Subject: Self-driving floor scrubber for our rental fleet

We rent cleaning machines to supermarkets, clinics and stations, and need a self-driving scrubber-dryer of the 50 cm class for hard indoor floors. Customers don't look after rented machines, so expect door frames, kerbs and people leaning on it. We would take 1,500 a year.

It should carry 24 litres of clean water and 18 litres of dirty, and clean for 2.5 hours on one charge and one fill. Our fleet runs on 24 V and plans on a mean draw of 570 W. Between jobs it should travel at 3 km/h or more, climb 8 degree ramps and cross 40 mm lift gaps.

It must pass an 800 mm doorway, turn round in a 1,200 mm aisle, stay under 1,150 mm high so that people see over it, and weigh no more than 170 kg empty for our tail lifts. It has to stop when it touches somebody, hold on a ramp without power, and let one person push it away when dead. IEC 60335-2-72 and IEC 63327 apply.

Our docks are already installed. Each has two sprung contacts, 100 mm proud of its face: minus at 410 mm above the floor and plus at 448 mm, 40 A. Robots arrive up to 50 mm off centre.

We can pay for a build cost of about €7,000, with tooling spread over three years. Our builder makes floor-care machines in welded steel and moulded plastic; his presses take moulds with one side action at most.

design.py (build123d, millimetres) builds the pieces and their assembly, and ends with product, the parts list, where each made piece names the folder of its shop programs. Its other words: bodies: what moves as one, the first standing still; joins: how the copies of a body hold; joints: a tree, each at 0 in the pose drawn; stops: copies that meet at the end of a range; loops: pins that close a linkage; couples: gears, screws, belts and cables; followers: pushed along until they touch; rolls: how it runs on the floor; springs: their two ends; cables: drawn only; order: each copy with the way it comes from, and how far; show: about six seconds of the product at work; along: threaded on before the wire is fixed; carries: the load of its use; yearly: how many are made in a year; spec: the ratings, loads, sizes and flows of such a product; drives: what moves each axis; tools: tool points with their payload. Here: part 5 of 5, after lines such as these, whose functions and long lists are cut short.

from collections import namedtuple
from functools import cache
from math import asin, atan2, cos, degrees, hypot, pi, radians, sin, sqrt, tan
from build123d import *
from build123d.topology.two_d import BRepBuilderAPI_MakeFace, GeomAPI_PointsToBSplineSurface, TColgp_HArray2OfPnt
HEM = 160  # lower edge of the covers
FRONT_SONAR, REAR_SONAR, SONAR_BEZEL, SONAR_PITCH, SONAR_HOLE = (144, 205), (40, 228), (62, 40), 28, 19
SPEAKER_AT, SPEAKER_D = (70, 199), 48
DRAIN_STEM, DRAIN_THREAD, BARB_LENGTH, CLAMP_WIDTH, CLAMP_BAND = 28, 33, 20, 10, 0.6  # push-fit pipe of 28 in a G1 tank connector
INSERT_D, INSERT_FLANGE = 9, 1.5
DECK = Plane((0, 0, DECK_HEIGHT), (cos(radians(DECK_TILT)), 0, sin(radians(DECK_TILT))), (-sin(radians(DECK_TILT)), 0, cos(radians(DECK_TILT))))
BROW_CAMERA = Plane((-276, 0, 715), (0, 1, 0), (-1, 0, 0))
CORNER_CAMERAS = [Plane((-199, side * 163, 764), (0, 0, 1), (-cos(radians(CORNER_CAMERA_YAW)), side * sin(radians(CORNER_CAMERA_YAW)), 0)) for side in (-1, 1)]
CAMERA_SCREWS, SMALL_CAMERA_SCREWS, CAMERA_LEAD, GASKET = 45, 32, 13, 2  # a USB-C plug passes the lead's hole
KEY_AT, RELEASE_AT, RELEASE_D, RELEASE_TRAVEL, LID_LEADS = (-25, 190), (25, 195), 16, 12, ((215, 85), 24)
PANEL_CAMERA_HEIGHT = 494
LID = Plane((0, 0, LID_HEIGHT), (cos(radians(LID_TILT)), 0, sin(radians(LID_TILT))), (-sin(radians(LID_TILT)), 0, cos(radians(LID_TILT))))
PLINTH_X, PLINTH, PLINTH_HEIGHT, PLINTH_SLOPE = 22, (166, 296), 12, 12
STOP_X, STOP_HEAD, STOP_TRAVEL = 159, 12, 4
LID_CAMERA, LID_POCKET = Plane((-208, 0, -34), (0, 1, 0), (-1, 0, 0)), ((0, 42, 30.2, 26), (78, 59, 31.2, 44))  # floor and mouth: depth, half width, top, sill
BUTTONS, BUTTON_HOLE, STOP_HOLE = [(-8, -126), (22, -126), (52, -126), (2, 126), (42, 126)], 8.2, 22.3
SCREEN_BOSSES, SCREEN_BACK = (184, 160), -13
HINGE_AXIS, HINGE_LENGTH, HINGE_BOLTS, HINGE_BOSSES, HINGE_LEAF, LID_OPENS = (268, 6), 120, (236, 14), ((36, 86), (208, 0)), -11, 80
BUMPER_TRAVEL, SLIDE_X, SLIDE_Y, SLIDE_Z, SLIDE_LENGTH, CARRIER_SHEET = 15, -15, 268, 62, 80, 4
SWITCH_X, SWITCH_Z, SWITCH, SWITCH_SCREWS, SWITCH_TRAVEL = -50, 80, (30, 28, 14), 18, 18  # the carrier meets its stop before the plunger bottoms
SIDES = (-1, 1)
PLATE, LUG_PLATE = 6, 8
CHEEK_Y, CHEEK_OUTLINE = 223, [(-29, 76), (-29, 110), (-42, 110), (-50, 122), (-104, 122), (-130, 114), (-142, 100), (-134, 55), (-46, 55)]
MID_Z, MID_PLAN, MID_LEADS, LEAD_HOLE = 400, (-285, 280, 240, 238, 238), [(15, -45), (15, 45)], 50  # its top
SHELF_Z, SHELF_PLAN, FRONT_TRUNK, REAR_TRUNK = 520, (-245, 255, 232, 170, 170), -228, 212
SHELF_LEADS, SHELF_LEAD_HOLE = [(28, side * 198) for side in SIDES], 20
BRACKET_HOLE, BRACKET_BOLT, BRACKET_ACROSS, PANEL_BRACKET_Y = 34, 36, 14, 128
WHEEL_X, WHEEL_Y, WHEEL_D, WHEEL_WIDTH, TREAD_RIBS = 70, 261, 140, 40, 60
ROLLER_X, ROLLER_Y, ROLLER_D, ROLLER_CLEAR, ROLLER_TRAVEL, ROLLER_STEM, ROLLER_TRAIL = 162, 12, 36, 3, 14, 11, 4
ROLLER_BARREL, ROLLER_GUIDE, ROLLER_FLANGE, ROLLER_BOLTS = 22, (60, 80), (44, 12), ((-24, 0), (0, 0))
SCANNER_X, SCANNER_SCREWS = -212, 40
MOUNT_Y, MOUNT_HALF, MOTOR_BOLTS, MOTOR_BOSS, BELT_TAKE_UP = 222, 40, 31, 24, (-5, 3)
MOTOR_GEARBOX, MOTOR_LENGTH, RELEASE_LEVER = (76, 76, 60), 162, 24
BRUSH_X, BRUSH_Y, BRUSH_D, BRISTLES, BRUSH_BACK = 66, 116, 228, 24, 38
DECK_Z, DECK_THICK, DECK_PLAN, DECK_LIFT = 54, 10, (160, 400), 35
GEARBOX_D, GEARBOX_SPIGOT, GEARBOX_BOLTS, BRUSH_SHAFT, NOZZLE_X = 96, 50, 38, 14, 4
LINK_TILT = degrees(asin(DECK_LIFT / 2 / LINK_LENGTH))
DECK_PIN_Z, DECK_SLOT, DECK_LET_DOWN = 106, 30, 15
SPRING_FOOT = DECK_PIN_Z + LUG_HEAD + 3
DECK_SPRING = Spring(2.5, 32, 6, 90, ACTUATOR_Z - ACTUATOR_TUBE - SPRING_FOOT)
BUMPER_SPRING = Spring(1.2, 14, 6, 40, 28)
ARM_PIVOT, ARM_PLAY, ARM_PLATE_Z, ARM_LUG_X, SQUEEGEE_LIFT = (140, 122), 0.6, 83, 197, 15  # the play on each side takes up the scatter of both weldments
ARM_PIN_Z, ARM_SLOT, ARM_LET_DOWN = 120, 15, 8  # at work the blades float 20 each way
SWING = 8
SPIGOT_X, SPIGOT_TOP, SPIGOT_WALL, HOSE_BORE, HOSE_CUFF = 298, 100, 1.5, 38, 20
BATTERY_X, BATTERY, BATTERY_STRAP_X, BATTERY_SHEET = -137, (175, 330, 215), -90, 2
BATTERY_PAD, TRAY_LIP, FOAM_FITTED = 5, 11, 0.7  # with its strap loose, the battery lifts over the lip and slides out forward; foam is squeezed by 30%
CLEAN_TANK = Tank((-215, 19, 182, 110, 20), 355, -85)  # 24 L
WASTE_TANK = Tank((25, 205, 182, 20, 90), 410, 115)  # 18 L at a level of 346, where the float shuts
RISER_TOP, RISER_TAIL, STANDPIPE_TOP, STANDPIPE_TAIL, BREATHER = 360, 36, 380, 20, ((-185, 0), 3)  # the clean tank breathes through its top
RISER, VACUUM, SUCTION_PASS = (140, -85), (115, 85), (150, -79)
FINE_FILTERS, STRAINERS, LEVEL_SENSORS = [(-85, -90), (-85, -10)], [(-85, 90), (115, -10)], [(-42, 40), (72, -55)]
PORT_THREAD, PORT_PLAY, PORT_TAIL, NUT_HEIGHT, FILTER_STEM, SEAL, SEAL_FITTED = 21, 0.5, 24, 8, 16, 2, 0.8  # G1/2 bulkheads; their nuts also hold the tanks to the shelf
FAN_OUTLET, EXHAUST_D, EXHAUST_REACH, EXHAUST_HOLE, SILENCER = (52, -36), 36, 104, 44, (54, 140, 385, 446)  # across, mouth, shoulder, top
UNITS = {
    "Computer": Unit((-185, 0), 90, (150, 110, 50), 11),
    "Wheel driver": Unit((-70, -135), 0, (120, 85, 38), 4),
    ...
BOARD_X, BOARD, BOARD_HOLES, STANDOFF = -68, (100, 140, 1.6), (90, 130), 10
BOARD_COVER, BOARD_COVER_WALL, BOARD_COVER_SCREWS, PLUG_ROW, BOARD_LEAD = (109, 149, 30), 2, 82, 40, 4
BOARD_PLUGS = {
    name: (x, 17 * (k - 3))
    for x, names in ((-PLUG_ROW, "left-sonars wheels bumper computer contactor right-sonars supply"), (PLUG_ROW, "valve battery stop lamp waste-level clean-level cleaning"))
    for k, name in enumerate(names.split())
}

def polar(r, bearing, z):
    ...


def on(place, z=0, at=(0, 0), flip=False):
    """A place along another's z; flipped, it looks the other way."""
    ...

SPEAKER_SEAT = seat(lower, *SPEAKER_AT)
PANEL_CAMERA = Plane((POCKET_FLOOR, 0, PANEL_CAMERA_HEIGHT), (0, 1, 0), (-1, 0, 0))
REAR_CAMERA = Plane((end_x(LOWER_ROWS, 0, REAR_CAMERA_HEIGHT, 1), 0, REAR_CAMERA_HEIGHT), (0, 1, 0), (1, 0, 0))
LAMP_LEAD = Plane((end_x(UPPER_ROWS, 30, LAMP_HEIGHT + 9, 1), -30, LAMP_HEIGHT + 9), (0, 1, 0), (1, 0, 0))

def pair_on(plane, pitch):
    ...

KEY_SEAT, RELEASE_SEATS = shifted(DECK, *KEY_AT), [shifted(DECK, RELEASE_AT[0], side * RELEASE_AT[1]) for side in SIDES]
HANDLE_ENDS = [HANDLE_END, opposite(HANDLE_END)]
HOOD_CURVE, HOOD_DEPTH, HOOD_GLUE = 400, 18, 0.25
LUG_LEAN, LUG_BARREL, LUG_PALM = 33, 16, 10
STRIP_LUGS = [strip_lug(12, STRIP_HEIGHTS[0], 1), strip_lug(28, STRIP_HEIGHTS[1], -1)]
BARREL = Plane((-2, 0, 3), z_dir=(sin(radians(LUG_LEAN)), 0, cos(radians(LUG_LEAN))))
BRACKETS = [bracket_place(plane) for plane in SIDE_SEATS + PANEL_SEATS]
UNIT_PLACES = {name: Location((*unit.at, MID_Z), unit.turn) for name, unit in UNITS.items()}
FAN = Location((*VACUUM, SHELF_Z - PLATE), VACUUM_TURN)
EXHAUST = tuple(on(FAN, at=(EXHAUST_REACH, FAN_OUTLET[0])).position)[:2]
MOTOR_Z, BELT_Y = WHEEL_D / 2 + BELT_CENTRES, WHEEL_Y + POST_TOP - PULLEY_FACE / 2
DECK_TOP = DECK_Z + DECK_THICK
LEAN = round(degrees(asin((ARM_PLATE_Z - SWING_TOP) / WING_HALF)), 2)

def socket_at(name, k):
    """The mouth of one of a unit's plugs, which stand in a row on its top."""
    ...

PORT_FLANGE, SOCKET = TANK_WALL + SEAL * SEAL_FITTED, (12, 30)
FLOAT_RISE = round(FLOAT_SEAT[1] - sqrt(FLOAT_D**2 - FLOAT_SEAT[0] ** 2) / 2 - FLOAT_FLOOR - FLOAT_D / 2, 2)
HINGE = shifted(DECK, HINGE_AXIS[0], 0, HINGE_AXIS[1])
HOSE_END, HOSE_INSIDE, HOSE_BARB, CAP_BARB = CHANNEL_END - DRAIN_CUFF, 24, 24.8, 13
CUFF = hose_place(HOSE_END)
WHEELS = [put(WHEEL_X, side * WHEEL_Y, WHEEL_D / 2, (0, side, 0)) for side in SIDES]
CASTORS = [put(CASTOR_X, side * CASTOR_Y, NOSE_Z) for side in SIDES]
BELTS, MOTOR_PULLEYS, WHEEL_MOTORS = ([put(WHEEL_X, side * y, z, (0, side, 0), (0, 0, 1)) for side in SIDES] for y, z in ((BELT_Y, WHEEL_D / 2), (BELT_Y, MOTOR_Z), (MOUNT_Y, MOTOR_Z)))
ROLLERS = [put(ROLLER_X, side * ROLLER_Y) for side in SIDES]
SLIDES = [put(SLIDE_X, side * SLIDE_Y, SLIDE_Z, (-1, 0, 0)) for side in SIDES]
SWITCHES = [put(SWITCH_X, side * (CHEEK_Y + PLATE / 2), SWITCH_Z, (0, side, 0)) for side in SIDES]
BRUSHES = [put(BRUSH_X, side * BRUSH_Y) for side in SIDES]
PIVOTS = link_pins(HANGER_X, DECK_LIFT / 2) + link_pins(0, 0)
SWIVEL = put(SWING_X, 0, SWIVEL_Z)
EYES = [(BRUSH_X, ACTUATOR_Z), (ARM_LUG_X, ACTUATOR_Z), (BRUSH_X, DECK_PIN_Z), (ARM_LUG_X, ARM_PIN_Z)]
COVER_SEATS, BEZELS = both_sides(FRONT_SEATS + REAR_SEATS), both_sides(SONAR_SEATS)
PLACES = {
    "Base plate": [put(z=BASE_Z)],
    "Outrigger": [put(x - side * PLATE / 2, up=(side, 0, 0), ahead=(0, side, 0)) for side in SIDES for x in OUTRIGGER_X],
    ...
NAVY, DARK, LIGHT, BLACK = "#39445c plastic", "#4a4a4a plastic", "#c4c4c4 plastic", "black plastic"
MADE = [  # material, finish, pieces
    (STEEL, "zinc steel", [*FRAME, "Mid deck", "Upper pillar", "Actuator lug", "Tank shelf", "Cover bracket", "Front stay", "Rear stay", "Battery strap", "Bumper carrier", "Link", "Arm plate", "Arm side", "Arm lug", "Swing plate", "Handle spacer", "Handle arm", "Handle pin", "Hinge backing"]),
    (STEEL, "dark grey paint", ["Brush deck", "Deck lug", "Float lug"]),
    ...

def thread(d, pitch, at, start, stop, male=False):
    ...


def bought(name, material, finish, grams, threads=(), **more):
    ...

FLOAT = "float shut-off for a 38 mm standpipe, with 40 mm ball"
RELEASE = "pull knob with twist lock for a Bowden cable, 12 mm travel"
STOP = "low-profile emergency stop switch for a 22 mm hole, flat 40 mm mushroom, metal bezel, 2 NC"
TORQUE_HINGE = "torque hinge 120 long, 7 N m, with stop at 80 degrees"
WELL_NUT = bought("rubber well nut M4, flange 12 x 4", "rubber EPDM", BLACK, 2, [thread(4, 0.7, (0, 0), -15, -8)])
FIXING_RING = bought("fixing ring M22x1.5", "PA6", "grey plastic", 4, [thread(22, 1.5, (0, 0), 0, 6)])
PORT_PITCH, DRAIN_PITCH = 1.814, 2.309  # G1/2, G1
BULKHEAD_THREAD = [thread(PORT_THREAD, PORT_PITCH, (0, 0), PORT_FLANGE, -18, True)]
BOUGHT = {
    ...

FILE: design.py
    "Converter": bought("DC/DC converter 24 V to 12 V 10 A, IP65", "aluminium", "aluminium", 160),
    "Contactor": bought("sealed DC contactor 24 V 100 A with auxiliary contact", "PA6-GF30", BLACK, 330),
    "Fuse box": bought("sealed fuse box 24 V, 50 A + 40 A + 10 A + 3 A, with main relay and an ideal diode for charging", "PA6-GF30", BLACK, 320),
    "Dosing pump": bought("diaphragm pump 24 V 15 W, 1 L/min", "PP and steel", BLACK, 480),
    "Filter pump": bought("diaphragm pump 24 V 25 W, 2 L/min", "PP and steel", BLACK, 520),
    "Water valve": bought("solenoid water valve 24 V 5 W, normally closed", "brass", "brass", 190),
    "Dump valve": bought("solenoid water valve 24 V 5 W, normally closed, straight through", "brass", "brass", 180),
    "Standoff": bought("hexagon standoff M3 x 10, male and female", "brass", "brass", 2, [thread(3, 0.5, (0, 0), 0, -6, True), thread(3, 0.5, (0, 0), STANDOFF - 6, STANDOFF)]),
    "Holder spacer": bought("spacer sleeve 5.3 x 14 x 18, nylon", "PA6", BLACK, 2.5),
    "Holder washer": bought("large washer ISO7093 M5", "zinc steel", "zinc steel", 1.5),
    "Strip lug": bought("solder lug for 10 mm2 cable", "copper", "copper", 10),
    "Hose cuff": bought("suction hose cuff for a 38 mm pipe", "TPE", BLACK, 12),
    "Shelf grommet": bought("open cable grommet 15, hole 20, for 6 mm plate", "rubber EPDM", BLACK, 2),
    "Cable grommet": bought("open cable grommet 45, hole 50, for 6 mm plate", "rubber EPDM", BLACK, 6),
    "Tank socket": bought("bulkhead filter socket G1/2 with shut-off valve and barbed tail", "PP", BLACK, 22, BULKHEAD_THREAD),
    "Tank seal": bought("flat seal 21 x 36 x 2", "rubber EPDM", BLACK, 1.6),
    "Tank nut": bought("back nut G1/2", "PA6", BLACK, 4, [thread(PORT_THREAD, PORT_PITCH, (0, 0), 0, NUT_HEIGHT)]),
    "Drain connector": bought("tank connector G1 with dip bend and a push-fit socket 28 with grab ring", "PP", BLACK, 30, [thread(DRAIN_THREAD, DRAIN_PITCH, (0, 0), -PORT_FLANGE, 14, True)]),
    "Drain seal": bought("flat seal 33 x 44 x 2", "rubber EPDM", BLACK, 1.6),
    "Drain nut": bought("back nut G1", "PA6", BLACK, 6, [thread(DRAIN_THREAD, DRAIN_PITCH, (0, 0), 0, NUT_HEIGHT)]),
    "Body insert": bought("knurled blind insert M6, 9 x 13, flanged", "brass", "brass", 5, [thread(6, 1, (0, 0), -11.5, INSERT_FLANGE)]),
    "Silencer grommet": bought("grommet for 36 mm pipe, hole 44, for 10 mm plate", "rubber EPDM", BLACK, 12),
    "Large grommet": bought("tank grommet for 38 mm pipe, hole 48", "rubber EPDM", BLACK, 14),
    "Coarse filter": bought("filter cartridge 10 inch, 100 micron, on a two-way stem", "PP", "white plastic", 260),
    "Fine filter": bought("filter cartridge 10 inch, 50 micron, on a stem", "PP", "white plastic", 260),
    "Strainer": bought("mesh suction strainer 56 x 180 on a stem", "stainless steel", "stainless steel", 210),
    "Level sensor": bought("float level sensor 320 mm, G1/2 bulkhead, 5 V", "stainless steel", "stainless steel", 150, BULKHEAD_THREAD),
    "Suction riser": bought(f"PVC pipe 38 x 2.5, {RISER_TOP + RISER_TAIL} long", "PVC", "grey plastic", 155),
    "Standpipe": bought(f"PVC pipe 38 x 2.5, {STANDPIPE_TOP + STANDPIPE_TAIL} long", "PVC", "grey plastic", 156),
    "Filter bag": bought("nylon mesh filter bag on a cage, for 38 mm pipe", "PA6", "white plastic", 50),
    "Float cage": bought(FLOAT, "PP", BLACK, 70),
    "Float ball": bought(FLOAT, "PP", "white plastic", 8),
    "Vacuum motor": bought("tangential bypass vacuum motor 145 mm, 24 V 250 W, 10 kPa", "steel and aluminium", "zinc steel", 2100),
    "Exhaust elbow": bought("moulded hose elbow 90 degrees, bore 35", "rubber EPDM", BLACK, 42),
    "Exhaust clamp": bought("ear clamp 42, band 10 x 0.6", "stainless steel", "stainless steel", 7),
    "Silencer": bought("in-line exhaust silencer 54 x 220 for 36 mm hose", "PP and foam", BLACK, 160),
    "Key switch": bought("sealed key switch for a 22 mm hole, 24 V 5 A, off and on", "zinc", "chrome", 70, [thread(22, 1.5, (0, 0), 0, -16, True)]),
    "Key switch nut": FIXING_RING,
    "Release guide": bought(RELEASE, "zinc steel", "zinc steel", 45, [thread(RELEASE_D, 1.5, (0, 0), 0, -20, True)]),
    "Release knob": bought(RELEASE, "PA6 and steel", "red plastic", 14),
    "Release nut": bought("panel nut M16x1.5", "zinc steel", "zinc steel", 6, [thread(RELEASE_D, 1.5, (0, 0), 0, 4)]),
    "Grip": bought("ribbed grip sleeve for 32 mm tube", "rubber EPDM", "#3a3a3a plastic", 170),
    "Depth camera": bought("stereo depth camera 5 V 2 W, USB", "aluminium", "#2a2a2a plastic", 72, [thread(3, 0.5, (side * CAMERA_SCREWS / 2, 0), 0, 7) for side in SIDES]),
    "Small camera": bought("time-of-flight camera 5 V 1.5 W, USB", "aluminium", "#2a2a2a plastic", 35, [thread(3, 0.5, (side * SMALL_CAMERA_SCREWS / 2, 0), 0, 7) for side in SIDES]),
    "Hinge base": bought(TORQUE_HINGE, "stainless steel", "dark grey paint", 150, [thread(5, 0.8, (HINGE_BOLTS[0] - HINGE_AXIS[0], side * HINGE_BOLTS[1]), -6, -1) for side in SIDES]),
    "Hinge leaf": bought(TORQUE_HINGE, "stainless steel", "dark grey paint", 170),
    "Lid pad": bought("push-in rubber buffer 8 x 2, hole 4", "rubber EPDM", BLACK, 0.3),
    "Touch screen": bought("touch screen 10 inch, 12 V 6 W", "glass and steel", "#14181e plastic", 680),
    "Push button": bought("sealed push button 8 mm, 24 V, with M8x0.75 barrel", "aluminium", BLACK, 3, [thread(8, 0.75, (0, 0), 0, -10, True)]),
    "Button nut": bought("panel nut M8x0.75, 10 across flats", "brass", "chrome", 0.6, [thread(8, 0.75, (0, 0), 0, 2)]),
    "Stop button body": bought(STOP, "zinc", "aluminium", 70, [thread(22, 1.5, (0, 0), -13, 0, True)]),
    "Stop button head": bought(STOP, "PA6", "red plastic", 14),
    "Stop button plate": bought("emergency stop legend plate 74 mm", "PC", "yellow plastic", 5),
    "Stop button nut": FIXING_RING,
    "Bracket nut": WELL_NUT,
    "Cover nut": WELL_NUT,
    "Sonar": bought("sealed ultrasonic sensor for a 19 mm hole, 5 V, with plug", "aluminium", "chrome", 12),
    "Speaker": bought("waterproof voice speaker 28 mm, 4 ohm, 2 W, with plug", "steel", BLACK, 6),
    "Tail lamp": bought("self-adhesive LED signal lamp 160 mm, 24 V 2 W, with plug", "PC", "#2e2e30 plastic", 45),
    "Drain hose": bought("corrugated drain hose 24 x 30 with smooth cuffs", "rubber EPDM", "#3a3a3a plastic", 170),
    "Hose cap": bought("barbed hose end 24 with tethered cap", "TPE", "#3a3a3a plastic", 22),
    "Hose clamp": bought("ear clamp 30, band 10 x 0.6", "stainless steel", "chrome", 5, flexible=True),
    "Drain elbow": bought("stem elbow 28, barbed for 24 mm hose", "PP", "#3a3a3a plastic", 35),
    "Hose clip": bought("push-mount hinged hose clip 30 mm with finger latch, 12 wide", "PA6", "#3a3a3a plastic", 3),
    "Bumper buffer": bought("rubber buffer ring 5.3 x 16 x 7", "rubber EPDM", BLACK, 1.5),
}


def copies(*names, side=0):
    """All copies of these pieces, or those on one side."""
    found = []
    for name in names:
        count = len(PLACES[name])
        found += [f"{name}-{k + 1}" for k in range(count) if not side or (k < count / 2) == (side < 0)]
    return found


def numbered(name, *numbers):
    return [f"{name}-{k}" for k in numbers]


def place_of(copy):
    name, k = copy.rsplit("-", 1)
    return PLACES[name][int(k) - 1]


def xyz(v):
    return [round(c, 5) + 0.0 for c in Vector(v)]


def joined(kind, many, few):
    """Shares the first copies out evenly, in their order, among the second."""
    many, few = (copies(v) if isinstance(v, str) else v for v in (many, few))
    return [[a, few[k * len(few) // len(many)], kind] for k, a in enumerate(many)]

def fit(what, *moves, side=0):
    """A step for each copy. It leaves its place by these moves, in its own frame; a number is a move along its z."""
    found = []
    for copy in copies(what, side=side) if isinstance(what, str) else what:
        frame = Plane(place_of(copy))
        path = [frame.from_local_coords(move if isinstance(move, tuple) else (0, 0, move)) - frame.origin for move in moves]
        found.append(bring([copy], *path))
    return found


def bring(what, *path):
    """One step, with its moves in the robot's frame."""
    what, path = [what] if isinstance(what, str) else what, [Vector(move) for move in path]
    if len(path) == 1:
        return {"put": what, "from": xyz(path[0].normalized()), "travel": round(path[0].length, 1)}
    return {"put": what, "path": [xyz(move) for move in path]} if path else {"put": what}


def group(name, *steps):
    return {"group": name, "steps": [step for some in steps for step in (some if isinstance(some, list) else [some])]}


def hinge(name, on_, moves, at, axis, **more):
    return {"name": name, "type": "hinge", "on": on_, "moves": moves, "at": xyz(at), "axis": xyz(axis), **more}


def slide(name, on_, moves, at, axis, low, high, **more):
    return {**hinge(name, on_, moves, at, axis, **more), "type": "slide", "range": [low, high]}


def stops(joint, ends, *between):
    return [{"joint": joint, "at": end, "between": list(between)} for end in ends]


HAND = {-1: "left", 1: "right"}
X, Y, Z = Vector(1, 0, 0), Vector(0, 1, 0), Vector(0, 0, 1)
LINKS = ["lower left link", "upper left link", "lower right link", "upper right link"]
SMALL_BODIES = {
    "idler": "Idler wheel", "castor": "Castor fork", "castor wheel": "Castor wheel", "roller fork": "Roller fork", "roller": "Roller",
    "support wheel": "Support wheel", "bumper switch": "Switch plunger", "brake release": "Release knob",
}  # fmt: skip
LIFTS = ("deck", "squeegee")
BODIES = {
    "frame": copies("Base plate"),
    **{f"{HAND[s]} wheel": copies("Hub shell", "Tyre", "Bearing outer ring", "Wheel pulley", "Wheel pulley screw", side=s) for s in SIDES},
    **{f"{HAND[s]} motor shaft": copies("Motor shaft", "Motor pulley", "Motor pulley washer", "Motor pulley screw", side=s) for s in SIDES},
    **{f"{HAND[s]} {body}": copies(name, side=s) for s in SIDES for body, name in SMALL_BODIES.items()},
    "bumper": copies("Bumper", "Skirt", "Bumper buffer", "Bumper screw", "Bumper carrier", "Slide bush"),
    "float": copies("Float ball"),
    **{link: [f"Link-{k}", *numbered("Pivot bush", k, k + 4)] for k, link in enumerate(LINKS, 1)},
    "deck": copies("Brush deck", "Deck lug", "Float lug", "Brush motor", "Gearbox screw", "Splash guard", "Guard screw", "Water nozzle", "Spring seat", "Deck spring") + numbered("Pivot screw", 5, 6, 7, 8),
    **{f"{lift} pin": [f"Eye screw-{k}", f"Eye nut-{k}"] for k, lift in enumerate(LIFTS, 3)},
    **{f"{HAND[s]} brush": copies("Brush shaft", "Brush hub", "Brush magnet", "Drive pin", "Brush hub washer", "Brush hub screw", "Brush", "Catch plate", side=s) for s in SIDES},
    **{f"{lift} {body}": [f"{name}-{k}"] for k, lift in enumerate(LIFTS, 1) for body, name in (("actuator", "Actuator housing"), ("rod", "Actuator rod"))},
    "arm": copies("Arm plate", "Arm side", "Arm lug", "Swivel ring", "Pitch screw", "Pitch nut") + numbered("Pivot bush", 9, 10),
    "swivel": copies("Swivel ball"),
    "squeegee": ["Swing screw-1", "Swivel shim-1", "Hose cuff-1"]
    + copies("Swing plate", "Swing stop", "Star knob", "Squeegee plate", "Front wall", "Front blade", "Front strap", "Rear wall", "Rear blade", "Rear strap", "Blade screw")
    + copies("End wall", "End seal", "End cap", "End screw", "Suction spigot", "Suction duct", "Support fork", "Support screw", "Squeegee post", "Post washer", "Squeegee cover"),
    "stop button": copies("Stop button head"),
    "lid": copies("Lid", "Hinge leaf", "Lid screw", "Touch screen", "Screen gasket", "Push button", "Button nut", "Stop button body", "Stop button plate", "Stop button nut") + ["Small camera-1", *numbered("Small camera screw", 1, 2)],
}
TANKS, SIDE_COVERS = copies("Clean tank", "Recovery tank"), copies("Left side", "Right side")
JOINS = [
    *joined("weld", copies("Outrigger", "Nose strut", "Link hanger", "Arm hanger", "Fairing strap", "Lower pillar", "Battery tray", "Motor mount"), "Base plate"),
    *joined("weld", "Screw lug", copies("Base plate", "Tank shelf")),
    *joined("weld", "Bumper lug", "Side rail"),
    *joined("weld", "Outrigger", "Side rail"),
    *joined("weld", "Wheel cheek", numbered("Outrigger", 1, 3)),
    *joined("weld", "Nose strut", "Nose plate"),
    *joined("weld", copies("Upper pillar", "Actuator lug"), "Mid deck"),
    *joined("weld", copies("Deck lug", "Float lug"), "Brush deck"),
    *joined("weld", copies("Arm side", "Arm lug"), "Arm plate"),
    *joined("weld", copies("Front wall", "Rear wall", "End wall", "Suction spigot", "Suction duct", "Squeegee post"), "Squeegee plate"),
    *joined("weld", "Handle plug", "Handle"),
    *joined("weld", "Handle pin", "Handle arm"),
    *joined("press", "Bearing inner ring", "Axle"),
    *joined("press", "Bearing outer ring", "Hub shell"),
    *joined("snap", "Circlip", "Axle"),
    *joined("glue", "Tyre", "Hub shell"),
    *joined("press", "Pivot bush", copies("Link", "Link", "Arm side")),
    *joined("press", "Slide bush", "Bumper carrier"),
    *joined("press", "Swivel ring", "Arm plate"),
    *joined("glue", "Brush magnet", "Brush hub"),
    *joined("press", "Drive pin", "Brush hub"),
    *joined("magnet", "Brush magnet", "Catch plate"),
    *joined("press", "Swing stop", "Swing plate"),
    *joined("press", "Cable grommet", "Mid deck"),  # held by its lip under the plate
    *joined("press", "Shelf grommet", "Tank shelf"),
    *joined("glue", "Lead seal", "Board cover"),
    *joined("solder", "Strip lug", "Charging strip"),
    *joined("glue", "Battery pad", "Battery strap"),
    *joined("glue", "Screen gasket", "Touch screen"),
    *joined("glue", "Tank gasket", "Tank lid"),
    *joined("rests", "Tank gasket", TANKS),  # the vacuum draws the recovery tank's lid down with 330 N
    *joined("press", "Large grommet", "Recovery tank"),
    *joined("press", copies("Coarse filter", "Fine filter", "Strainer"), "Tank socket"),
    *joined("press", "Drain elbow", "Drain connector"),
    *joined("press", copies("Suction riser", "Standpipe"), "Large grommet"),
    *joined("press", copies("Filter bag", "Float cage"), copies("Suction riser", "Standpipe")),
    *joined("glue", "Vacuum gasket", "Vacuum motor"),
    *joined("press", "Hose cuff", copies("Suction spigot", "Suction riser")),
    *joined("press", copies("Vacuum motor", "Silencer"), "Exhaust elbow"),
    *joined("clamp", "Exhaust clamp", "Exhaust elbow"),
    *joined("press", "Silencer grommet", "Base plate"),
    *joined("press", "Silencer", "Silencer grommet"),
    *joined("press", "Camera bezel", numbered("Depth camera", 1, 2, 3)),
    *joined("press", "Body insert", "Upper body"),
    *joined("press", "Grip", "Handle"),
    *joined("press", "Lid pad", "Upper body"),
    *joined("press", "Bracket nut", "Cover bracket"),
    *joined("press", "Cover nut", SIDE_COVERS),
    *joined("glue", "Sonar", copies("Left cover", "Rear cover", "Right cover", "Rear cover")),  # bedded in sealant
    *joined("glue", "Speaker grille", "Rear cover"),
    *joined("glue", "Speaker", "Speaker grille"),
    *joined("glue", "Camera hood", "Left side"),  # to one side only, so that each comes off by itself
    *joined("glue", "Tail lamp", "Left cover"),
    *joined("press", "Hose clip", [SIDE_COVERS[k] for k in (1, 0, 0)]),
    *joined("clamp", "Hose clip", "Drain hose"),
    *joined("press", copies("Hose cap", "Drain elbow"), "Drain hose"),
    *joined("clamp", "Hose clamp", "Drain hose"),
    *joined("glue", "Skirt", "Bumper"),
]
JOINTS = [
    *(hinge(f"{HAND[s]} wheel", "frame", f"{HAND[s]} wheel", place.position, Y) for s, place in zip(SIDES, WHEELS)),
    *(hinge(f"{HAND[s]} motor shaft", "frame", f"{HAND[s]} motor shaft", place.position, Y) for s, place in zip(SIDES, MOTOR_PULLEYS)),
    *(slide(f"{HAND[s]} roller fork", "frame", f"{HAND[s]} roller fork", on(place, ROLLER_GUIDE[0]).position, Z, 0, ROLLER_TRAVEL) for s, place in zip(SIDES, ROLLERS)),
    *(hinge(f"{HAND[s]} roller", f"{HAND[s]} roller fork", f"{HAND[s]} roller", place.position, Y) for s, place in zip(SIDES, PLACES["Roller"])),
    slide("bumper", "frame", "bumper", on(SLIDES[0], SLIDE_LENGTH / 2).position, X, 0, BUMPER_TRAVEL),
    *(slide(f"{HAND[s]} bumper switch", "frame", f"{HAND[s]} bumper switch", on(place, SWITCH[2] / 2).position, X, 0, BUMPER_TRAVEL) for s, place in zip(SIDES, SWITCHES)),
    *(hinge(f"{HAND[s]} idler", "frame", f"{HAND[s]} idler", place.position, Y) for s, place in zip(SIDES, PLACES["Idler wheel"])),
    *(hinge(f"{HAND[s]} castor", "frame", f"{HAND[s]} castor", place.position, Z) for s, place in zip(SIDES, CASTORS)),
    *(hinge(f"{HAND[s]} castor wheel", f"{HAND[s]} castor", f"{HAND[s]} castor wheel", place.position, Y) for s, place in zip(SIDES, PLACES["Castor wheel"])),
    *(hinge(link, "frame", link, place.position, Y) for link, place in zip(LINKS, PIVOTS)),
    hinge("deck", LINKS[0], "deck", PIVOTS[4].position, Y),
    *(hinge(f"{HAND[s]} brush", "deck", f"{HAND[s]} brush", on(place, DECK_TOP).position, Z) for s, place in zip(SIDES, BRUSHES)),
    hinge("arm", "frame", "arm", (ARM_PIVOT[0], 0, ARM_PIVOT[1]), Y),
    hinge("squeegee lean", "arm", "swivel", SWIVEL.position, X, range=[-LEAN, LEAN], after={"squeegee lift": SQUEEGEE_LIFT / 2, "squeegee float.slide": 0}, holds_by="load"),
    hinge("squeegee swing", "swivel", "squeegee", SWIVEL.position, Z, range=[-SWING, SWING]),
    *(hinge(f"{HAND[s]} support wheel", "squeegee", f"{HAND[s]} support wheel", place.position, Y) for s, place in zip(SIDES, PLACES["Support wheel"])),
    *(hinge(f"{lift} actuator", "frame", f"{lift} actuator", (x, 0, z), Y) for lift, (x, z) in zip(LIFTS, EYES)),
    slide("deck lift", "deck actuator", "deck rod", (BRUSH_X, 0, 200), Z, -DECK_LET_DOWN, DECK_LIFT, after={"deck float.slide": 0}),
    slide("squeegee lift", "squeegee actuator", "squeegee rod", (ARM_LUG_X, 0, 200), Z, -ARM_LET_DOWN, SQUEEGEE_LIFT, after={"squeegee float.slide": 0}),
    # Each rod's pin slides and turns in its slot as the floor carries deck and squeegee up and down.
    *(
        {**slide(f"{lift} float", body, f"{lift} pin", (x, 0, z), Z, -slot, 0, after={f"{lift} lift": 0}, holds_by="load"), "type": "turn-slide", "about": xyz(Y)}
        for lift, body, (x, z), slot in zip(LIFTS, ("deck", "arm"), EYES[2:], (DECK_SLOT, ARM_SLOT))
    ),
    slide("float", "frame", "float", PLACES["Float ball"][0].position, Z, 0, FLOAT_RISE, holds_by="load"),
    *(slide(f"{HAND[s]} brake release", "frame", f"{HAND[s]} brake release", plane.origin, DECK.z_dir, 0, RELEASE_TRAVEL, holds_by=copies("Release knob", "Release guide", side=s)) for s, plane in zip(SIDES, RELEASE_SEATS)),
    hinge("lid", "frame", "lid", HINGE.origin, Y, range=[0, LID_OPENS], holds_by=["Hinge leaf-1", "Hinge base-1"]),
    slide("stop button", "lid", "stop button", LID.from_local_coords((STOP_X, 0, 0)), LID.z_dir, -STOP_TRAVEL, 0, holds_by=copies("Stop button head", "Stop button body")),
]
LOOPS = [
    *({"between": [link, "deck"], "at": xyz(place.position), "axis": xyz(Y)} for link, place in zip(LINKS[1:], PIVOTS[5:])),
    *({"between": [f"{lift} rod", f"{lift} pin"], "at": [x, 0, z], "axis": xyz(Y)} for lift, (x, z) in zip(LIFTS, EYES[2:])),
]
STOPS = [
    *(stop for s in SIDES for stop in stops("squeegee swing", [s * SWING], *copies("Swing stop", side=s), "Arm plate-1")),
    *stops("squeegee lean", (-LEAN, LEAN), "Swing plate-1", "Arm plate-1"),
    *stops("deck float.slide", (-DECK_SLOT, 0), "Eye screw-3", "Float lug-1"),
    *stops("squeegee float.slide", (-ARM_SLOT, 0), "Eye screw-4", "Arm lug-1"),
    *stops("bumper", [0], "Slide bush-1", "Slide screw-1"),
    *stops("bumper", [BUMPER_TRAVEL], "Bumper carrier-1", "Outrigger-1"),
    *(stop for s in SIDES for stop in stops(f"{HAND[s]} roller fork", (0, ROLLER_TRAVEL), *copies("Roller fork", "Roller housing", side=s))),
    *(stop for s in SIDES for stop in stops(f"{HAND[s]} brake release", (0, RELEASE_TRAVEL), *copies("Release knob", "Release guide", side=s))),
    *stops("float", (0, FLOAT_RISE), "Float ball-1", "Float cage-1"),
    *stops("stop button", [-STOP_TRAVEL], "Stop button head-1", "Stop button body-1"),
    *stops("lid", [0], "Lid-1", "Lid pad-1"),
    *stops("lid", [LID_OPENS], "Hinge leaf-1", "Hinge base-1"),
]


def wheel_drive(side):
    name, out = HAND[side], Y * side
    take = lambda what, *moves: fit(what, *moves, side=side)
    outer, inner = (copies("Bearing inner ring", "Bearing outer ring", side=side)[k::2] for k in (0, 1))
    return [
        group(
            f"{name} wheel",
            bring(copies("Hub shell", side=side)),
            take("Tyre", 70),
            bring(outer, out * 30),
            take("Axle", 70),  # a tube through the hub's open side backs the inner ring
            bring(inner, out * -30),  # a flat sleeve presses both of its rings at once
            take("Circlip", -20),
            take("Wheel pulley", -20),
            take("Wheel pulley screw", 30),
        ),
        bring(f"@{name} wheel", out * -6, Z * -160),
        *take("Axle screw", 30),
        bring(copies("Wheel motor", "Motor shaft", side=side), out * -40, Z * 150),
        *take("Motor washer", 30),
        *take("Motor screw", 30),
        *take("Motor pulley", 30),
        *take("Motor pulley washer", 30),
        *take("Motor pulley screw", 30),
        {"put": copies("Drive belt", side=side), "in_place": "threaded"},
    ]


def bumper_slide(side):
    name = f"{HAND[side]} carrier"
    return [
        bring(copies("Bumper switch", "Switch plunger", side=side), Y * side * 80),
        *fit("Switch screw", 80, side=side),
        group(name, bring(copies("Bumper carrier", side=side)), fit("Slide bush", 20, side=side)),
        bring(f"@{name}", Z * -100),
        bring(copies("Bumper spring", side=side), Z * -60),
        *fit("Slide screw", 110, side=side),
    ]


def cover(name, numbers, *more):
    """With its sonars, whose leads are plugged in before it is shut."""
    sonars = [k for n in numbers for k in (2 * n - 1, 2 * n)]
    return group(name.lower(), bring(f"{name}-1"), fit(numbered("Sonar bezel", *numbers), 30), fit(numbered("Sonar", *sonars), 40), *more)


def handle_arm(k, inward):
    """Fitted through the deck's mouth."""
    return [
        bring(f"Handle pad-{k + 2}", inward, DECK.z_dir * 130),
        bring(f"Handle spacer-{k}", inward, DECK.z_dir * 130),
        group(f"handle arm {k}", bring(f"Handle arm-{k}"), fit([f"Handle pin-{k}"], 20)),
        bring(f"@handle arm {k}", DECK.z_dir * 26, inward, DECK.z_dir * 260),
        bring(f"Handle screw-{k}", inward, DECK.z_dir * 130),
    ]


def brackets(level):
    at = [k + 1 for k, place in enumerate(BRACKETS) if 0 <= round(place.position.Z) - level <= BRACKET_HOLE]
    return [bring(copy, Z * 60) for copy in numbered("Cover bracket", *at)] + fit(numbered("Bracket screw", *at), 60) + fit(numbered("Bracket nut", *at), 40)


CHASSIS_STEPS = [
    bring("Base plate-1"),
    *(bring(copy, Z * -130) for copy in copies("Outrigger", "Nose strut", "Nose plate", "Link hanger", "Arm hanger", "Fairing strap", "Wheel cheek", "Side rail")),
    *(bring(copy, Z * -60) for copy in copies("Bumper lug")),
    *(bring(copy, Z * 60) for copy in copies("Motor mount") + numbered("Screw lug", 1, 2)),
    *fit("Lower pillar", 30),
    *fit("Battery tray", 260),
    *wheel_drive(-1),
    *wheel_drive(1),
    *(bring(copies("Castor plate", "Castor fork", "Castor wheel", side=side), Z * -120) for side in SIDES),
    *fit("Castor screw", 24, (0, 0, 1)),
    *fit("Castor nut", 16, (0, 0, 1)),
    *(bring(copies("Roller housing", "Roller fork", "Roller", side=side), Z * -60) for side in SIDES),
    *fit("Roller screw", 40),
    *fit("Laser scanner", (-150, 0, 0)),
    *fit("Scanner screw", 110),
    *brackets(HEM),
]
DECK_STEPS = [
    group(
        "brush deck",
        bring("Brush deck-1"),
        [bring(copy, Z * 70) for copy in copies("Deck lug", "Float lug")],
        group("deck actuator", bring(["Actuator housing-1", "Actuator rod-1"]), fit("Deck spring", -120), fit("Spring seat", -40)),
        bring("@deck actuator", Z * 60),
        fit(["Eye screw-3"], 60),
        fit(["Eye nut-3"], 30),
        [bring(copies("Brush motor", "Brush shaft", side=side), Z * 100) for side in SIDES],
        fit("Gearbox screw", 50),
        fit("Splash guard", -50),
        fit("Guard screw", 50),
        *(
            [group(f"{HAND[s]} hub", bring(copies("Brush hub", side=s)), fit("Brush magnet", -20, side=s), fit("Drive pin", -20, side=s)), bring(f"@{HAND[s]} hub", Z * -40)]
            for s in SIDES
        ),
        fit("Brush hub washer", -20),
        fit("Brush hub screw", 30),
        *(
            [group(link, bring(f"Link-{k}"), fit(numbered("Pivot bush", k, k + 4), 20)), bring(f"@{link}", (X * -160).rotate(Axis.Y, LINK_TILT)), *fit([f"Pivot screw-{k + 4}"], 30)]
            for k, link in enumerate(LINKS, 1)
        ),
        fit("Water nozzle", 200),
    ),
    bring("@brush deck", Z * -400),
    *fit(numbered("Pivot screw", 1, 2, 3, 4), 30),
    *(step for s in SIDES for step in (group(f"{HAND[s]} idler", bring(copies("Idler wheel", side=s)), fit("Idler sleeve", 70, side=s)), bring(f"@{HAND[s]} idler", Z * -150))),
    *fit("Idler bolt", 110),
    *fit("Idler nut", 24, (0, 0, 1)),
    *bumper_slide(-1),
    *bumper_slide(1),
    group(
        "arm",
        bring("Arm plate-1"),
        [bring(copy, Z * 60) for copy in copies("Arm side", "Arm lug")],
        fit(numbered("Pivot bush", 9, 10), 11, (0, 0, 1)),
        bring(["Swivel ring-1", "Swivel ball-1"], Z * 30),
        group("swing plate", bring("Swing plate-1"), fit("Swing stop", 20), fit("Swivel shim", 20)),
        bring("@swing plate", Z * -30),
        fit("Swing screw", 60),
        fit("Pitch screw", 40),
        fit("Pitch nut", 40),
    ),
    bring("@arm", X * 220),
    *fit("Arm screw", 30),
    bring(["Actuator housing-2", "Actuator rod-2"], Z * 300),
    *fit(["Eye screw-4"], 300),
    *fit(["Eye nut-4"], 280),
    *fit("Battery", 260),
    group("battery strap", bring("Battery strap-1"), fit("Battery pad", -230)),
    bring("@battery strap", Z * 260),
    *fit("Battery screw", 260),
    *fit("Silencer grommet", 30),
    *fit("Silencer", 60),
    group(
        "mid deck",
        bring("Mid deck-1"),
        fit("Upper pillar", 30),
        [bring(copy, Z * -40) for copy in copies("Actuator lug")],
    ),
    bring("@mid deck", Z * 330),
    *fit(numbered("Pillar screw", 1, 2, 3, 4), 130),
    *fit(["Eye screw-1"], 45, (260, 0, 0)),
    *fit(["Eye nut-1"], 20, (260, 0, 0)),
    *fit(["Eye screw-2"], 45, (130, 0, 0)),
    *fit(["Eye nut-2"], 20, (130, 0, 0)),
    *(step for name in ("Cable grommet", *UNITS, "Unit screw", "Standoff", "Control board", "Board screw") for step in fit(name, 130)),
    group("board cover", bring("Board cover-1"), fit("Lead seal", 20)),
    bring("@board cover", Z * 130),
    *fit("Board cover screw", 130),
    *fit(["Contact holder-1"], 130),
    *fit("Holder spacer", 130),
    *fit(["Contact holder-2"], 130),
    *fit("Holder washer", 130),
    *fit("Holder screw", 130),
    *(step for k in (1, 2) for step in (group(f"strip {k}", bring(f"Charging strip-{k}"), fit([f"Strip lug-{k}"], 20)), bring(f"@strip {k}", X * 60))),
    *fit("Strip screw", 30),
    *brackets(MID_Z),
]
TANK_STEPS = [
    group(
        "tanks",
        bring("Tank shelf-1"),
        [bring(copy, Z * 40) for copy in numbered("Screw lug", 3, 4)],
        fit("Shelf grommet", 30),
        [bring(tank, Z * 40) for tank in TANKS],
        group("drain connector", bring("Drain connector-1"), fit("Drain seal", -40)),
        bring("@drain connector", Y * -70, X * 40, Z * 420),
        fit("Drain nut", 40),
        fit("Large grommet", 30),
        *(fit(name, 440) for name in ("Tank seal", "Tank socket", "Level sensor")),
        fit("Tank nut", 30),
        *(fit(name, 440) for name in ("Coarse filter", "Fine filter", "Strainer", "Suction riser", "Standpipe", "Filter bag")),
        bring(["Float cage-1", "Float ball-1"], Z * 140),
        *([group(f"tank lid {k}", bring(f"Tank lid-{k}"), fit([f"Tank gasket-{k}"], -30)), bring(f"@tank lid {k}", Z * 30)] for k in (1, 2)),
        group("exhaust", bring("Exhaust elbow-1"), fit("Exhaust clamp", -30)),
        group("vacuum", bring("Vacuum motor-1"), fit("Vacuum gasket", 30), bring("@exhaust", Plane(FAN).x_dir * 40)),
        bring("@vacuum", Z * -60),
        fit("Vacuum screw", 140),
        fit(["Hose cuff-2"], -30),
        brackets(SHELF_Z),
    ),
    bring("@tanks", Z * 160),
    *fit(numbered("Pillar screw", 5, 6, 7, 8), 380),
]
BODY_STEPS = [
    group(
        "upper body",
        bring("Upper body-1"),
        fit("Body insert", 30),
        [bring(copy, Z * -60) for copy in copies("Front stay", "Rear stay")],
        fit("Body screw", 18),
        fit(numbered("Camera gasket", 1, 2, 3), 70),
        fit(numbered("Depth camera", 1, 2, 3), 70),
        fit("Camera screw", 30),
        fit("Camera bezel", 70),
        group("handle", bring("Handle-1"), fit("Handle plug", 30), {"put": ["Grip-1"], "along": "Handle-1"}, fit(numbered("Handle pad", 1, 2), 20)),
        bring("@handle", DECK.x_dir * 260),
        *(handle_arm(k, end.z_dir * 150) for k, end in enumerate(HANDLE_ENDS, 1)),
        fit("Key switch", 60),
        [bring(copies("Release guide", "Release knob", side=side), DECK.z_dir * 70) for side in SIDES],
        [bring(copy, DECK.z_dir * -50, Y * -place_of(copy).position.Y, DECK.z_dir * -330) for copy in copies("Key switch nut", "Release nut")],
        fit("Lid pad", 20),
        group(
            "lid",
            bring("Lid-1"),
            fit("Push button", 30),
            fit("Button nut", -100),
            group("screen", bring("Touch screen-1"), fit("Screen gasket", 20)),
            bring("@screen", LID.z_dir * -100),
            fit("Stop button plate", 20),
            bring(copies("Stop button body", "Stop button head"), LID.z_dir * 60),
            fit("Stop button nut", -60),
            fit(["Small camera-1"], 90),
            fit(numbered("Small camera screw", 1, 2), 20),
            bring(copies("Hinge base", "Hinge leaf"), LID.z_dir * -40),
            fit("Lid screw", 80),
        ),
        bring("@lid", DECK.z_dir * 80),
        bring("Hinge backing-1", DECK.z_dir * -20, DECK.x_dir * -130, DECK.z_dir * -330),
        fit("Hinge screw", 240),
    ),
    bring("@upper body", Z * 400),
    *fit("Lug screw", 120),
    *fit("Stay screw", 14),
    bring("Left side-1", Y * -300),
    bring("Right side-1", Y * 300),
    group("front panel", bring("Front panel-1"), fit(["Camera gasket-4"], 60), fit(["Depth camera-4"], 60), fit("Panel camera screw", 20)),
    bring("@front panel", X * -120),
    *fit("Side screw", 40),
    *fit("Cover nut", 40),
    group("rear camera", bring("Camera hood-1"), fit(["Small camera-2"], 30), fit(numbered("Small camera screw", 3, 4), 20)),
    bring("@rear camera", X * 60),
    group("speaker", bring("Speaker grille-1"), fit("Speaker", 20)),
    cover("Rear cover", (2, 4), bring("@speaker", SPEAKER_SEAT.z_dir * 30)),
    bring("@rear cover", X * 330),
    cover("Left cover", (1,)),
    bring("@left cover", Y * -300),
    cover("Right cover", (3,)),
    bring("@right cover", Y * 300),
    *fit("Cover screw", 40),
    bring("Tail lamp-1", X * 60),
    bring("Drain elbow-1", Y * 110),
    *fit("Hose clip", (60, 0, 0)),
    group("drain hose", bring("Drain hose-1"), fit("Hose clamp", -14)),
    {"put": ["@drain hose"], "in_place": "threaded"},  # it is pushed onto the elbow and laid into the open clips, which are then latched
    bring("Hose cap-1", CUFF.z_dir * (CAP_BARB + 0.4), CUFF.x_dir * 50),
    *fit("Bumper buffer", 20),
    group("bumper", bring("Bumper-1"), bring("Skirt-1", Z * 130)),
    bring("@bumper", X * -380),
    *fit("Bumper screw", 30),
    bring("Fairing-1", X * 400),
    *fit("Fairing screw", 20),
]
LAST_STEPS = [
    *(bring(copies("Brush", "Catch plate", side=side), Z * -60) for side in SIDES),
    group(
        "squeegee",
        bring("Squeegee plate-1"),
        [bring(copy, Z * -30) for copy in copies("Front wall", "Rear wall", "End wall", "Suction duct")],
        fit("Suction spigot", 30),
        fit("Squeegee post", 30),
        [bring(copies("Support fork", "Support wheel", side=side), Z * -40) for side in SIDES],
        fit("Support screw", 40),
        *(fit(name, 30) for name in ("Front blade", "Front strap", "Rear blade", "Rear strap", "Blade screw", "End seal", "End cap", "End screw")),
        fit(numbered("Post washer", 1, 2), 30),
        fit("Squeegee cover", 70),
        fit(numbered("Post washer", 3, 4), 30),
        fit(["Hose cuff-1"], 30),
    ),
    bring("@squeegee", Z * -10, X * 200),
    *fit("Star knob", 24, (120, 0, 0)),
]


def cable(d, *corners, finish="black rubber", bend=3.4):
    """Through corners that are rounded; a corner is a point of the frame, or a body and its point."""
    bodies = [c[0] if isinstance(c, tuple) and isinstance(c[0], str) else "frame" for c in corners]
    points = [Vector(c if body == "frame" else c[1]) for c, body in zip(corners, bodies)]
    runs = [b - a for a, b in zip(points, points[1:])]
    turns = [0, *(tan(radians(u.get_angle(v)) / 2) for u, v in zip(runs, runs[1:])), 0]
    through = [[bodies[0], xyz(points[0]), xyz(runs[0].normalized())]]
    for k in range(1, len(runs)):
        radius = min(bend * d, *(0.97 * runs[i].length / (turns[i] + turns[i + 1] + 1e-6) for i in (k - 1, k)))
        through += [[bodies[k], xyz(points[k] + run.normalized() * way * radius * turns[k]), xyz(run.normalized())] for run, way in ((runs[k - 1], -1), (runs[k], 1))]
    return {"d": d, "finish": finish, "through": [*through, [bodies[-1], xyz(points[-1]), xyz(runs[-1].normalized())]]}


def plug(unit, k, z):
    """Up out of a unit's plug, or one of the control board's, to a height."""
    if unit == "Control board":
        mouth = Vector(BOARD_X + BOARD_PLUGS[k][0], BOARD_PLUGS[k][1], MID_Z + STANDOFF + BOARD[2] + 7)
    else:
        mouth = on(UNIT_PLACES[unit], UNITS[unit].size[2] + 6, socket_at(unit, k)).position
    return [mouth, Vector(mouth.X, mouth.Y, z)]


def jumper(d, z, a, b, *by, **more):
    return cable(d, *plug(*a, z), *((*at, z) for at in by), *plug(*b, z)[::-1], **more)


def stem(at, z, aside=0):
    return [(at[0] + aside, at[1], SHELF_Z - 24), (at[0] + aside, at[1], z)]


def behind(plane, *depths, aside=0):
    return [plane.from_local_coords((0, aside, -depth)) for depth in depths]


def lid_at(x, y, z):
    return "lid", LID.from_local_coords((x, y, z))


def front_trunk(y, unit, k):
    mouth = plug(unit, k, 470)
    return [(FRONT_TRUNK, y, 505), *mouth[::-1]]


def rear_trunk(y, z, unit, k):
    return [(REAR_TRUNK, y, z), (130, -32, z), (-20, -32, z), *plug(unit, k, z)[::-1]]


def switch_lead(side, aside):
    """From a bumper switch, over the cheek and up through the base plate."""
    x, y = SWITCH_X + aside, CHEEK_Y + (PLATE + SWITCH[2]) / 2
    return [(x, side * y, SWITCH_Z + SWITCH[1] / 2), (x, side * y, 138), (x, side * (140 + aside), 138), (-12, side * (140 + aside), 138)]


def through_shelf(side, gap, aside):
    """Down the gap between the tanks' corners, and through a grommet."""
    x, y = SHELF_LEADS[1]
    return [(gap[0], side * gap[1], 760), (gap[0], side * gap[1], 610), (x + aside, side * (y + aside), 550), (x + aside, side * (y + aside), 492)]


LID_TRUNKS = (-12, 18, 30)


def lid_lead(k, *run):
    """Along the lid and through the deck beside the hinge. It bows out inside the body, and slides in its hole as the lid opens."""
    (x, y), aside = LID_LEADS[0], 6 * (k - 1)
    hole = [DECK.from_local_coords((x + 3, y + aside, z)) for z in (11, -50)]
    return [*(lid_at(*p) for p in run), lid_at(150, y + aside, -14), *hole, (252, 60 + aside, 880), (REAR_TRUNK, LID_TRUNKS[k], 905), (REAR_TRUNK, LID_TRUNKS[k], 850)]


def sonar_leads(k):
    plane, side = BEZELS[k], SIDES[k // 2]
    near, far = sorted(pair_on(plane, SONAR_PITCH), key=lambda p: -abs(p.origin.Y))
    bearing, r = ((142, 289), (44, 282))[k % 2]
    rise = [polar(r, -side * bearing, z) for z in (330, 472 + 8 * (k % 2))]
    by = [(-110, side * 82, 472)] if k % 2 == 0 else [(150, side * 172, 448), (-5, side * 178, 448), (-100, side * 82, 480)]
    return [
        cable(BOARD_LEAD, *behind(near, 16, 32, aside=3), rise[0], rise[1] - Z * 32 * (k % 2), *by[: 3 if side < 0 else 1], *([] if k < 3 else [(70, 185, 462), (-5, 180, 480)]), *plug("Control board", f"{HAND[side]}-sonars", 472)[::-1]),
        cable(3, *behind(near, 16, 29, aside=-3), *behind(far, 29, 16, aside=-3)),
    ]


# Supply. Battery 24 V 80 Ah, 50 A peak, fused 60 A, over 2 x 6 mm2 silicone to the fuse box. Each lead holds all the cores of its unit
#   24 V 50 A, switched by the contactor: wheel driver (2 x 25 A peak in the windings; one cable to each motor with its brake and encoder);
#     cleaning driver (brush motors 2 x 15 A peak, vacuum 11 A, actuators 2 x 1.5 A with their end switches, pumps 2 x 1 A, dump valve).
#   24 V 40 A from the charging strips to the battery, through an ideal diode in the fuse box: the battery can never make them live.
#   24 V 10 A to the converter, 12 V 10 A from it: computer, and from that the screen with its buttons, scanner, cameras (5 V, USB) and speaker.
#   24 V 3 A to the control board: contactor coil, water valve and lamp; its 5 V feeds the sonars and level sensors; CAN to the drivers and battery.
#   Stop circuit: one NC contact of the stop button feeds the contactor's coil, the other the wheel driver's safe torque off and the water valve.
#     The disc brakes close without power and slip to a stop at 2.1 m/s2; the knobs under the lid pull them open, for pushing by hand.
#     The two bumper switches lie in series on an input of the board and of the wheel driver, so that the robot stops and can still back away.
WATER = {"finish": "clear", "bend": 3.1}
CABLES = [
    cable(12, (BATTERY_X + BATTERY[0] / 2 + 20, 45, 324), (12, 45, 324), (12, 45, 486), *plug("Fuse box", 2, 486)[::-1], finish="red rubber"),
    cable(BOARD_LEAD, (BATTERY_X + BATTERY[0] / 2 + 20, -45, 324), (0, -45, 324), (0, -45, 452), *plug("Control board", "battery", 452)[::-1]),
    jumper(10, 492, ("Fuse box", 4), ("Contactor", 3), finish="red rubber"),
    jumper(9, 486, ("Contactor", 2), ("Cleaning driver", 0), finish="red rubber"),
    jumper(9, 488, ("Contactor", 0), ("Wheel driver", 0), finish="red rubber"),
    jumper(5, 478, ("Fuse box", 0), ("Converter", 0), (-20, 70), (-120, -60), finish="red rubber"),
    jumper(5, 476, ("Converter", 1), ("Computer", 0), finish="red rubber"),
    jumper(4, 466, ("Fuse box", 1), ("Control board", "supply"), finish="red rubber"),
    *(
        cable(7, *(lug.from_local_coords(BARREL.offset(s).origin) for s in (LUG_BARREL, LUG_BARREL + 22.5)), (215 - y, y, 429), (215 - y, 130, 429), (150, 172 - y / 2, 429), (78, 172 - y / 2, 429), (78, 172 - y / 2, 474), *plug("Fuse box", k, 474)[::-1], finish=finish, bend=3.1)
        for lug, k, finish in zip(STRIP_LUGS, (5, 3), ("black rubber", "red rubber"))
        for y in [round(lug.origin.Y)]
    ),
    cable(4, *behind(KEY_SEAT, 40, 64), (10, 190, 840), *through_shelf(1, (16, 182), -3), *plug("Fuse box", 6, 462)[::-1]),
    jumper(4, 462, ("Control board", "wheels"), ("Wheel driver", 1)),
    jumper(4, 462, ("Control board", "cleaning"), ("Cleaning driver", 1)),
    jumper(4, 472, ("Control board", "computer"), ("Computer", 5)),
    jumper(4, 474, ("Control board", "contactor"), ("Contactor", 1)),
    jumper(4, 464, ("Control board", "valve"), ("Water valve", 1)),
    *(
        cable(8, (WHEEL_X, s * MOUNT_Y, 290), (WHEEL_X, s * 249, 290), (18, s * 249, 290), (18, s * 249, 474), *([(-10, 200, 474), (-12, -100, 474)] if s > 0 else []), *plug("Wheel driver", 2 + (s > 0), 474)[::-1], bend=3.1)
        for s in SIDES
    ),
    *(
        cable(5, *behind(plane, 50, 90), *through_shelf(s, (25, 181), 3), (WHEEL_X, s * (MOUNT_Y + RELEASE_LEVER), 425), (WHEEL_X, s * (MOUNT_Y + RELEASE_LEVER), MOTOR_Z + MOTOR_LENGTH), bend=10)
        for s, plane in zip(SIDES, RELEASE_SEATS)
    ),
    *(cable(7, ("deck", (BRUSH_X, s * BRUSH_Y, DECK_TOP + 188)), ("deck", (BRUSH_X, s * BRUSH_Y, 285)), (24, s * 58, 360), (24, s * 58, 476), *plug("Cleaning driver", 7 + (s > 0), 476)[::-1]) for s in SIDES),
    cable(5, ("deck actuator", (BRUSH_X - 38, -22, 341)), ("deck actuator", (BRUSH_X - 38, -42, 341)), (28, -42, 482), *plug("Cleaning driver", 6, 482)[::-1]),
    cable(5, ("squeegee actuator", (ARM_LUG_X - 38, 22, 341)), ("squeegee actuator", (ARM_LUG_X - 38, 42, 341)), (30, 42, 341), (30, 42, 470), *plug("Cleaning driver", 5, 470)[::-1]),
    cable(7, (*VACUUM, SHELF_Z - PLATE - 130), (*VACUUM, 358), (2, 58, 358), (2, 58, 472), *plug("Cleaning driver", 4, 472)[::-1]),
    jumper(4, 468, ("Dosing pump", 2), ("Cleaning driver", 2), (-8, 0)),
    jumper(4, 474, ("Filter pump", 2), ("Cleaning driver", 3), (0, 0)),
    jumper(4, 464, ("Dump valve", 2), ("Cleaning driver", 9), (110, -4), (20, 40)),
    *(cable(BOARD_LEAD, *stem(at, 478), *plug("Control board", name, 452)[::-1]) for at, name in zip(LEVEL_SENSORS, ("clean-level", "waste-level"))),
    # Backward under the base plate, out of the scanner's view, and up behind the battery
    cable(5, (SCANNER_X + 30, 6, 114), (-150, 6, 114), (-120, 6, 141), (-10, 6, 141), (-10, 6, 335), (12, -44, 378), (12, -44, 478), *plug("Computer", 6, 478)[::-1]),
    cable(4, *switch_lead(1, 5), (-12, 145, 185), (-30, 110, 200), (-30, -110, 200), (-12, -145, 185), *switch_lead(-1, 5)[::-1]),
    cable(BOARD_LEAD, *switch_lead(-1, -5), (-12, -135, 300), (10, -56, 372), (10, -56, 466), *plug("Control board", "bumper", 466)[::-1]),
    # Water, and the suction hose
    cable(7, *stem(STRAINERS[0], 474, -4), *plug("Dosing pump", 0, 474)[::-1], **WATER),
    jumper(7, 476, ("Dosing pump", 1), ("Water valve", 0), **WATER),
    *(cable(7, *plug("Water valve", 2 + (s > 0), 470), (12, s * 31, 470), (12, s * 31, 375), (NOZZLE_X, s * BRUSH_Y, 280), ("deck", (NOZZLE_X, s * BRUSH_Y, DECK_TOP + 18)), **WATER) for s in SIDES),
    cable(7, *stem(STRAINERS[1], 474, -4), *plug("Filter pump", 1, 474)[::-1], **WATER),
    *(cable(7, *stem(at, 474, 4), *plug("Dump valve", k, 474)[::-1], **WATER) for k, at in enumerate(STRAINERS)),
    cable(7, *stem(FINE_FILTERS[0], 474, 4), *plug("Filter pump", 0, 474)[::-1], **WATER),
    cable(7, *stem(FINE_FILTERS[0], 472, -4), *stem(FINE_FILTERS[1], 472)[::-1], **WATER),
    cable(42, ("squeegee", (SPIGOT_X, 0, SPIGOT_TOP)), ("squeegee", (SPIGOT_X, 0, 150)), (*RISER, 385), (*RISER, SHELF_Z - RISER_TAIL)),
    # Covers, upper body and lid
    *(lead for k in range(len(BEZELS)) for lead in sonar_leads(k)),
    cable(3, *behind(SPEAKER_SEAT, 8, 19), *(polar(r, SPEAKER_AT[0], z) for r, z in ((262, 300), (255, 380), (255, 415), (225, 490))), (0, -175, 490), *plug("Computer", 1, 490)[::-1]),
    cable(3, *behind(PANEL_CAMERA, -FOAM_FITTED * GASKET, 60), *plug("Computer", 4, PANEL_CAMERA_HEIGHT)[::-1]),
    cable(3, *behind(BROW_CAMERA, -FOAM_FITTED * GASKET, FRONT_TRUNK - BROW_CAMERA.origin.X), *front_trunk(0, "Computer", 7)),
    *(cable(3, *behind(plane, -FOAM_FITTED * GASKET, 15), (-185, s * 157, 685), (-211, s * 126, 660), (FRONT_TRUNK, s * 80, 630), (FRONT_TRUNK, s * 35, 600), *front_trunk(s * 35, "Computer", 5 + 3 * s)) for s, plane in zip(SIDES, CORNER_CAMERAS)),
    cable(3, *behind(REAR_CAMERA, HOOD_DEPTH, 90), (REAR_TRUNK + 12, 0, 486), (130, -30, 486), (-20, -30, 486), *plug("Computer", 3, 486)[::-1]),
    cable(BOARD_LEAD, *behind(LAMP_LEAD, 0, LAMP_LEAD.origin.X - REAR_TRUNK), *rear_trunk(LAMP_LEAD.origin.Y, 456, "Control board", "lamp")),
    cable(BOARD_LEAD, *lid_lead(0, (STOP_X - 11, 0, -30), (125, 0, -30), (128, 50, -22)), *rear_trunk(LID_TRUNKS[0], 460, "Control board", "stop"), finish="yellow rubber"),

    cable(3, *lid_lead(1, tuple(LID_CAMERA.origin), (-150, 0, LID_CAMERA.origin.Z), (-100, 18, -22), (60, 55, -22), (125, 68, -20)), *rear_trunk(LID_TRUNKS[1], 490, "Computer", 10)),
    cable(5, *lid_lead(2, (PLINTH_X, 60, SCREEN_BACK - 3), (PLINTH_X, 60, -35), (100, 91, -27)), *rear_trunk(LID_TRUNKS[2], 480, "Computer", 9)),
    *(cable(3, lid_at(*at, PLINTH_HEIGHT - 16), lid_at(*at, -27), lid_at(at[0], at[1] * 0.65, -27), lid_at(at[0], at[1] * 0.65, SCREEN_BACK - 3)) for at in BUTTONS),
]

# From the foot of the riser through the recovery tank, the float's seat, the fan and the silencer to the floor
SUCTION = {"of": "air", "bar": 0.1, "in": [*RISER, SHELF_Z - 30], "out": xyz((*EXHAUST, SILENCER[1] + 4)), "open": {"float": 0}, "shut": {"float": FLOAT_RISE}, "bore": 8}

product = {
    "name": "Autonomous floor scrubber-dryer, 50 cm class",
    "yearly": 1500,
    "pieces": {**{name: {"folder": name.lower().replace(" ", "_"), "material": material, "finish": finish} for material, finish, names in MADE for name in names}, **BOUGHT},
    "bodies": BODIES,
    "joins": JOINS,
    "joints": JOINTS,
    "loops": LOOPS,
    "couples": [{"follows": f"{HAND[s]} motor shaft", "drive": f"{HAND[s]} wheel", "between": copies("Motor pulley", "Wheel pulley", side=s), "belt": copies("Drive belt", side=s)[0]} for s in SIDES],
    "followers": [{"joint": f"{HAND[s]} bumper switch", "between": copies("Switch plunger", "Bumper carrier", side=s), "toward": -1} for s in SIDES],
    "springs": [
        {"copy": "Deck spring-1", "from": ["deck", [BRUSH_X, 0, SPRING_FOOT]], "to": ["deck actuator", [BRUSH_X, 0, SPRING_FOOT + DECK_SPRING.fitted]]},
        *({"copy": copy, "from": ["frame", xyz(place.position)], "to": ["bumper", xyz(on(place, BUMPER_SPRING.fitted).position)]} for copy, place in zip(copies("Bumper spring"), SLIDES)),
    ],
    "stops": STOPS,
    "drives": [
        *({"joint": f"{HAND[s]} wheel", "by": copies("Wheel motor", "Motor shaft", side=s), "rated": 12, "peak": 21, "speed": 820, "brake": True} for s in SIDES),
        *({"joint": f"{HAND[s]} brush", "by": copies("Brush motor", "Brush shaft", side=s), "rated": 5, "peak": 12, "speed": 1620} for s in SIDES),
        *({"joint": f"{lift} lift", "by": [f"Actuator housing-{k}", f"Actuator rod-{k}"], "rated": 1500, "peak": 1500, "speed": 6, "brake": True} for k, lift in enumerate(LIFTS, 1)),
    ],
    "tools": [{"on": "Tank shelf-1", "at": [tank.mouth, 0, SHELF_Z + tank.height / 2], "payload_kg": kg} for tank, kg in ((CLEAN_TANK, 24), (WASTE_TANK, 18))],
    "carries": [{"on": ["Clean tank-1"], "newtons": 240}, {"on": ["Recovery tank-1"], "newtons": 180}],
    "rolls": {"along": [-1, 0, 0], "wheels": [[f"{HAND[s]} {joint}", *copies(name, side=s)] for joint, name in (("wheel", "Tyre"), ("castor wheel", "Castor wheel")) for s in SIDES]},
    "cables": CABLES,
    "order": CHASSIS_STEPS + DECK_STEPS + TANK_STEPS + BODY_STEPS + LAST_STEPS,
    "show": [
        {"move": {"lid": 70}, "seconds": 0.7},
        {"move": {"lid": 0}, "seconds": 0.6},
        {"move": {"deck lift": DECK_LIFT, "deck float.slide": 0, "squeegee lift": SQUEEGEE_LIFT, "squeegee float.slide": 0}, "seconds": 0.7},
        {"move": {"roll": 250}, "seconds": 0.8},
        {"move": {"deck lift": -DECK_LET_DOWN, "deck float.slide": -DECK_LET_DOWN, "squeegee lift": -ARM_LET_DOWN, "squeegee float.slide": -ARM_LET_DOWN, "left brush": -360, "right brush": 360}, "seconds": 0.9},
        {"move": {"roll": 600, "left brush": -1440, "right brush": 1440, "squeegee swing": 6}, "seconds": 1.3, "steady": True},
        {"move": {"roll": 950, "left brush": -2520, "right brush": 2520, "squeegee swing": -6}, "seconds": 1.3, "steady": True},
    ],
    "spec": {"size": [None, 700, 1030], "grams": 156000, "volts": 24, "watts": 570, "run_hours": 2.5, "flows": [SUCTION]},
}
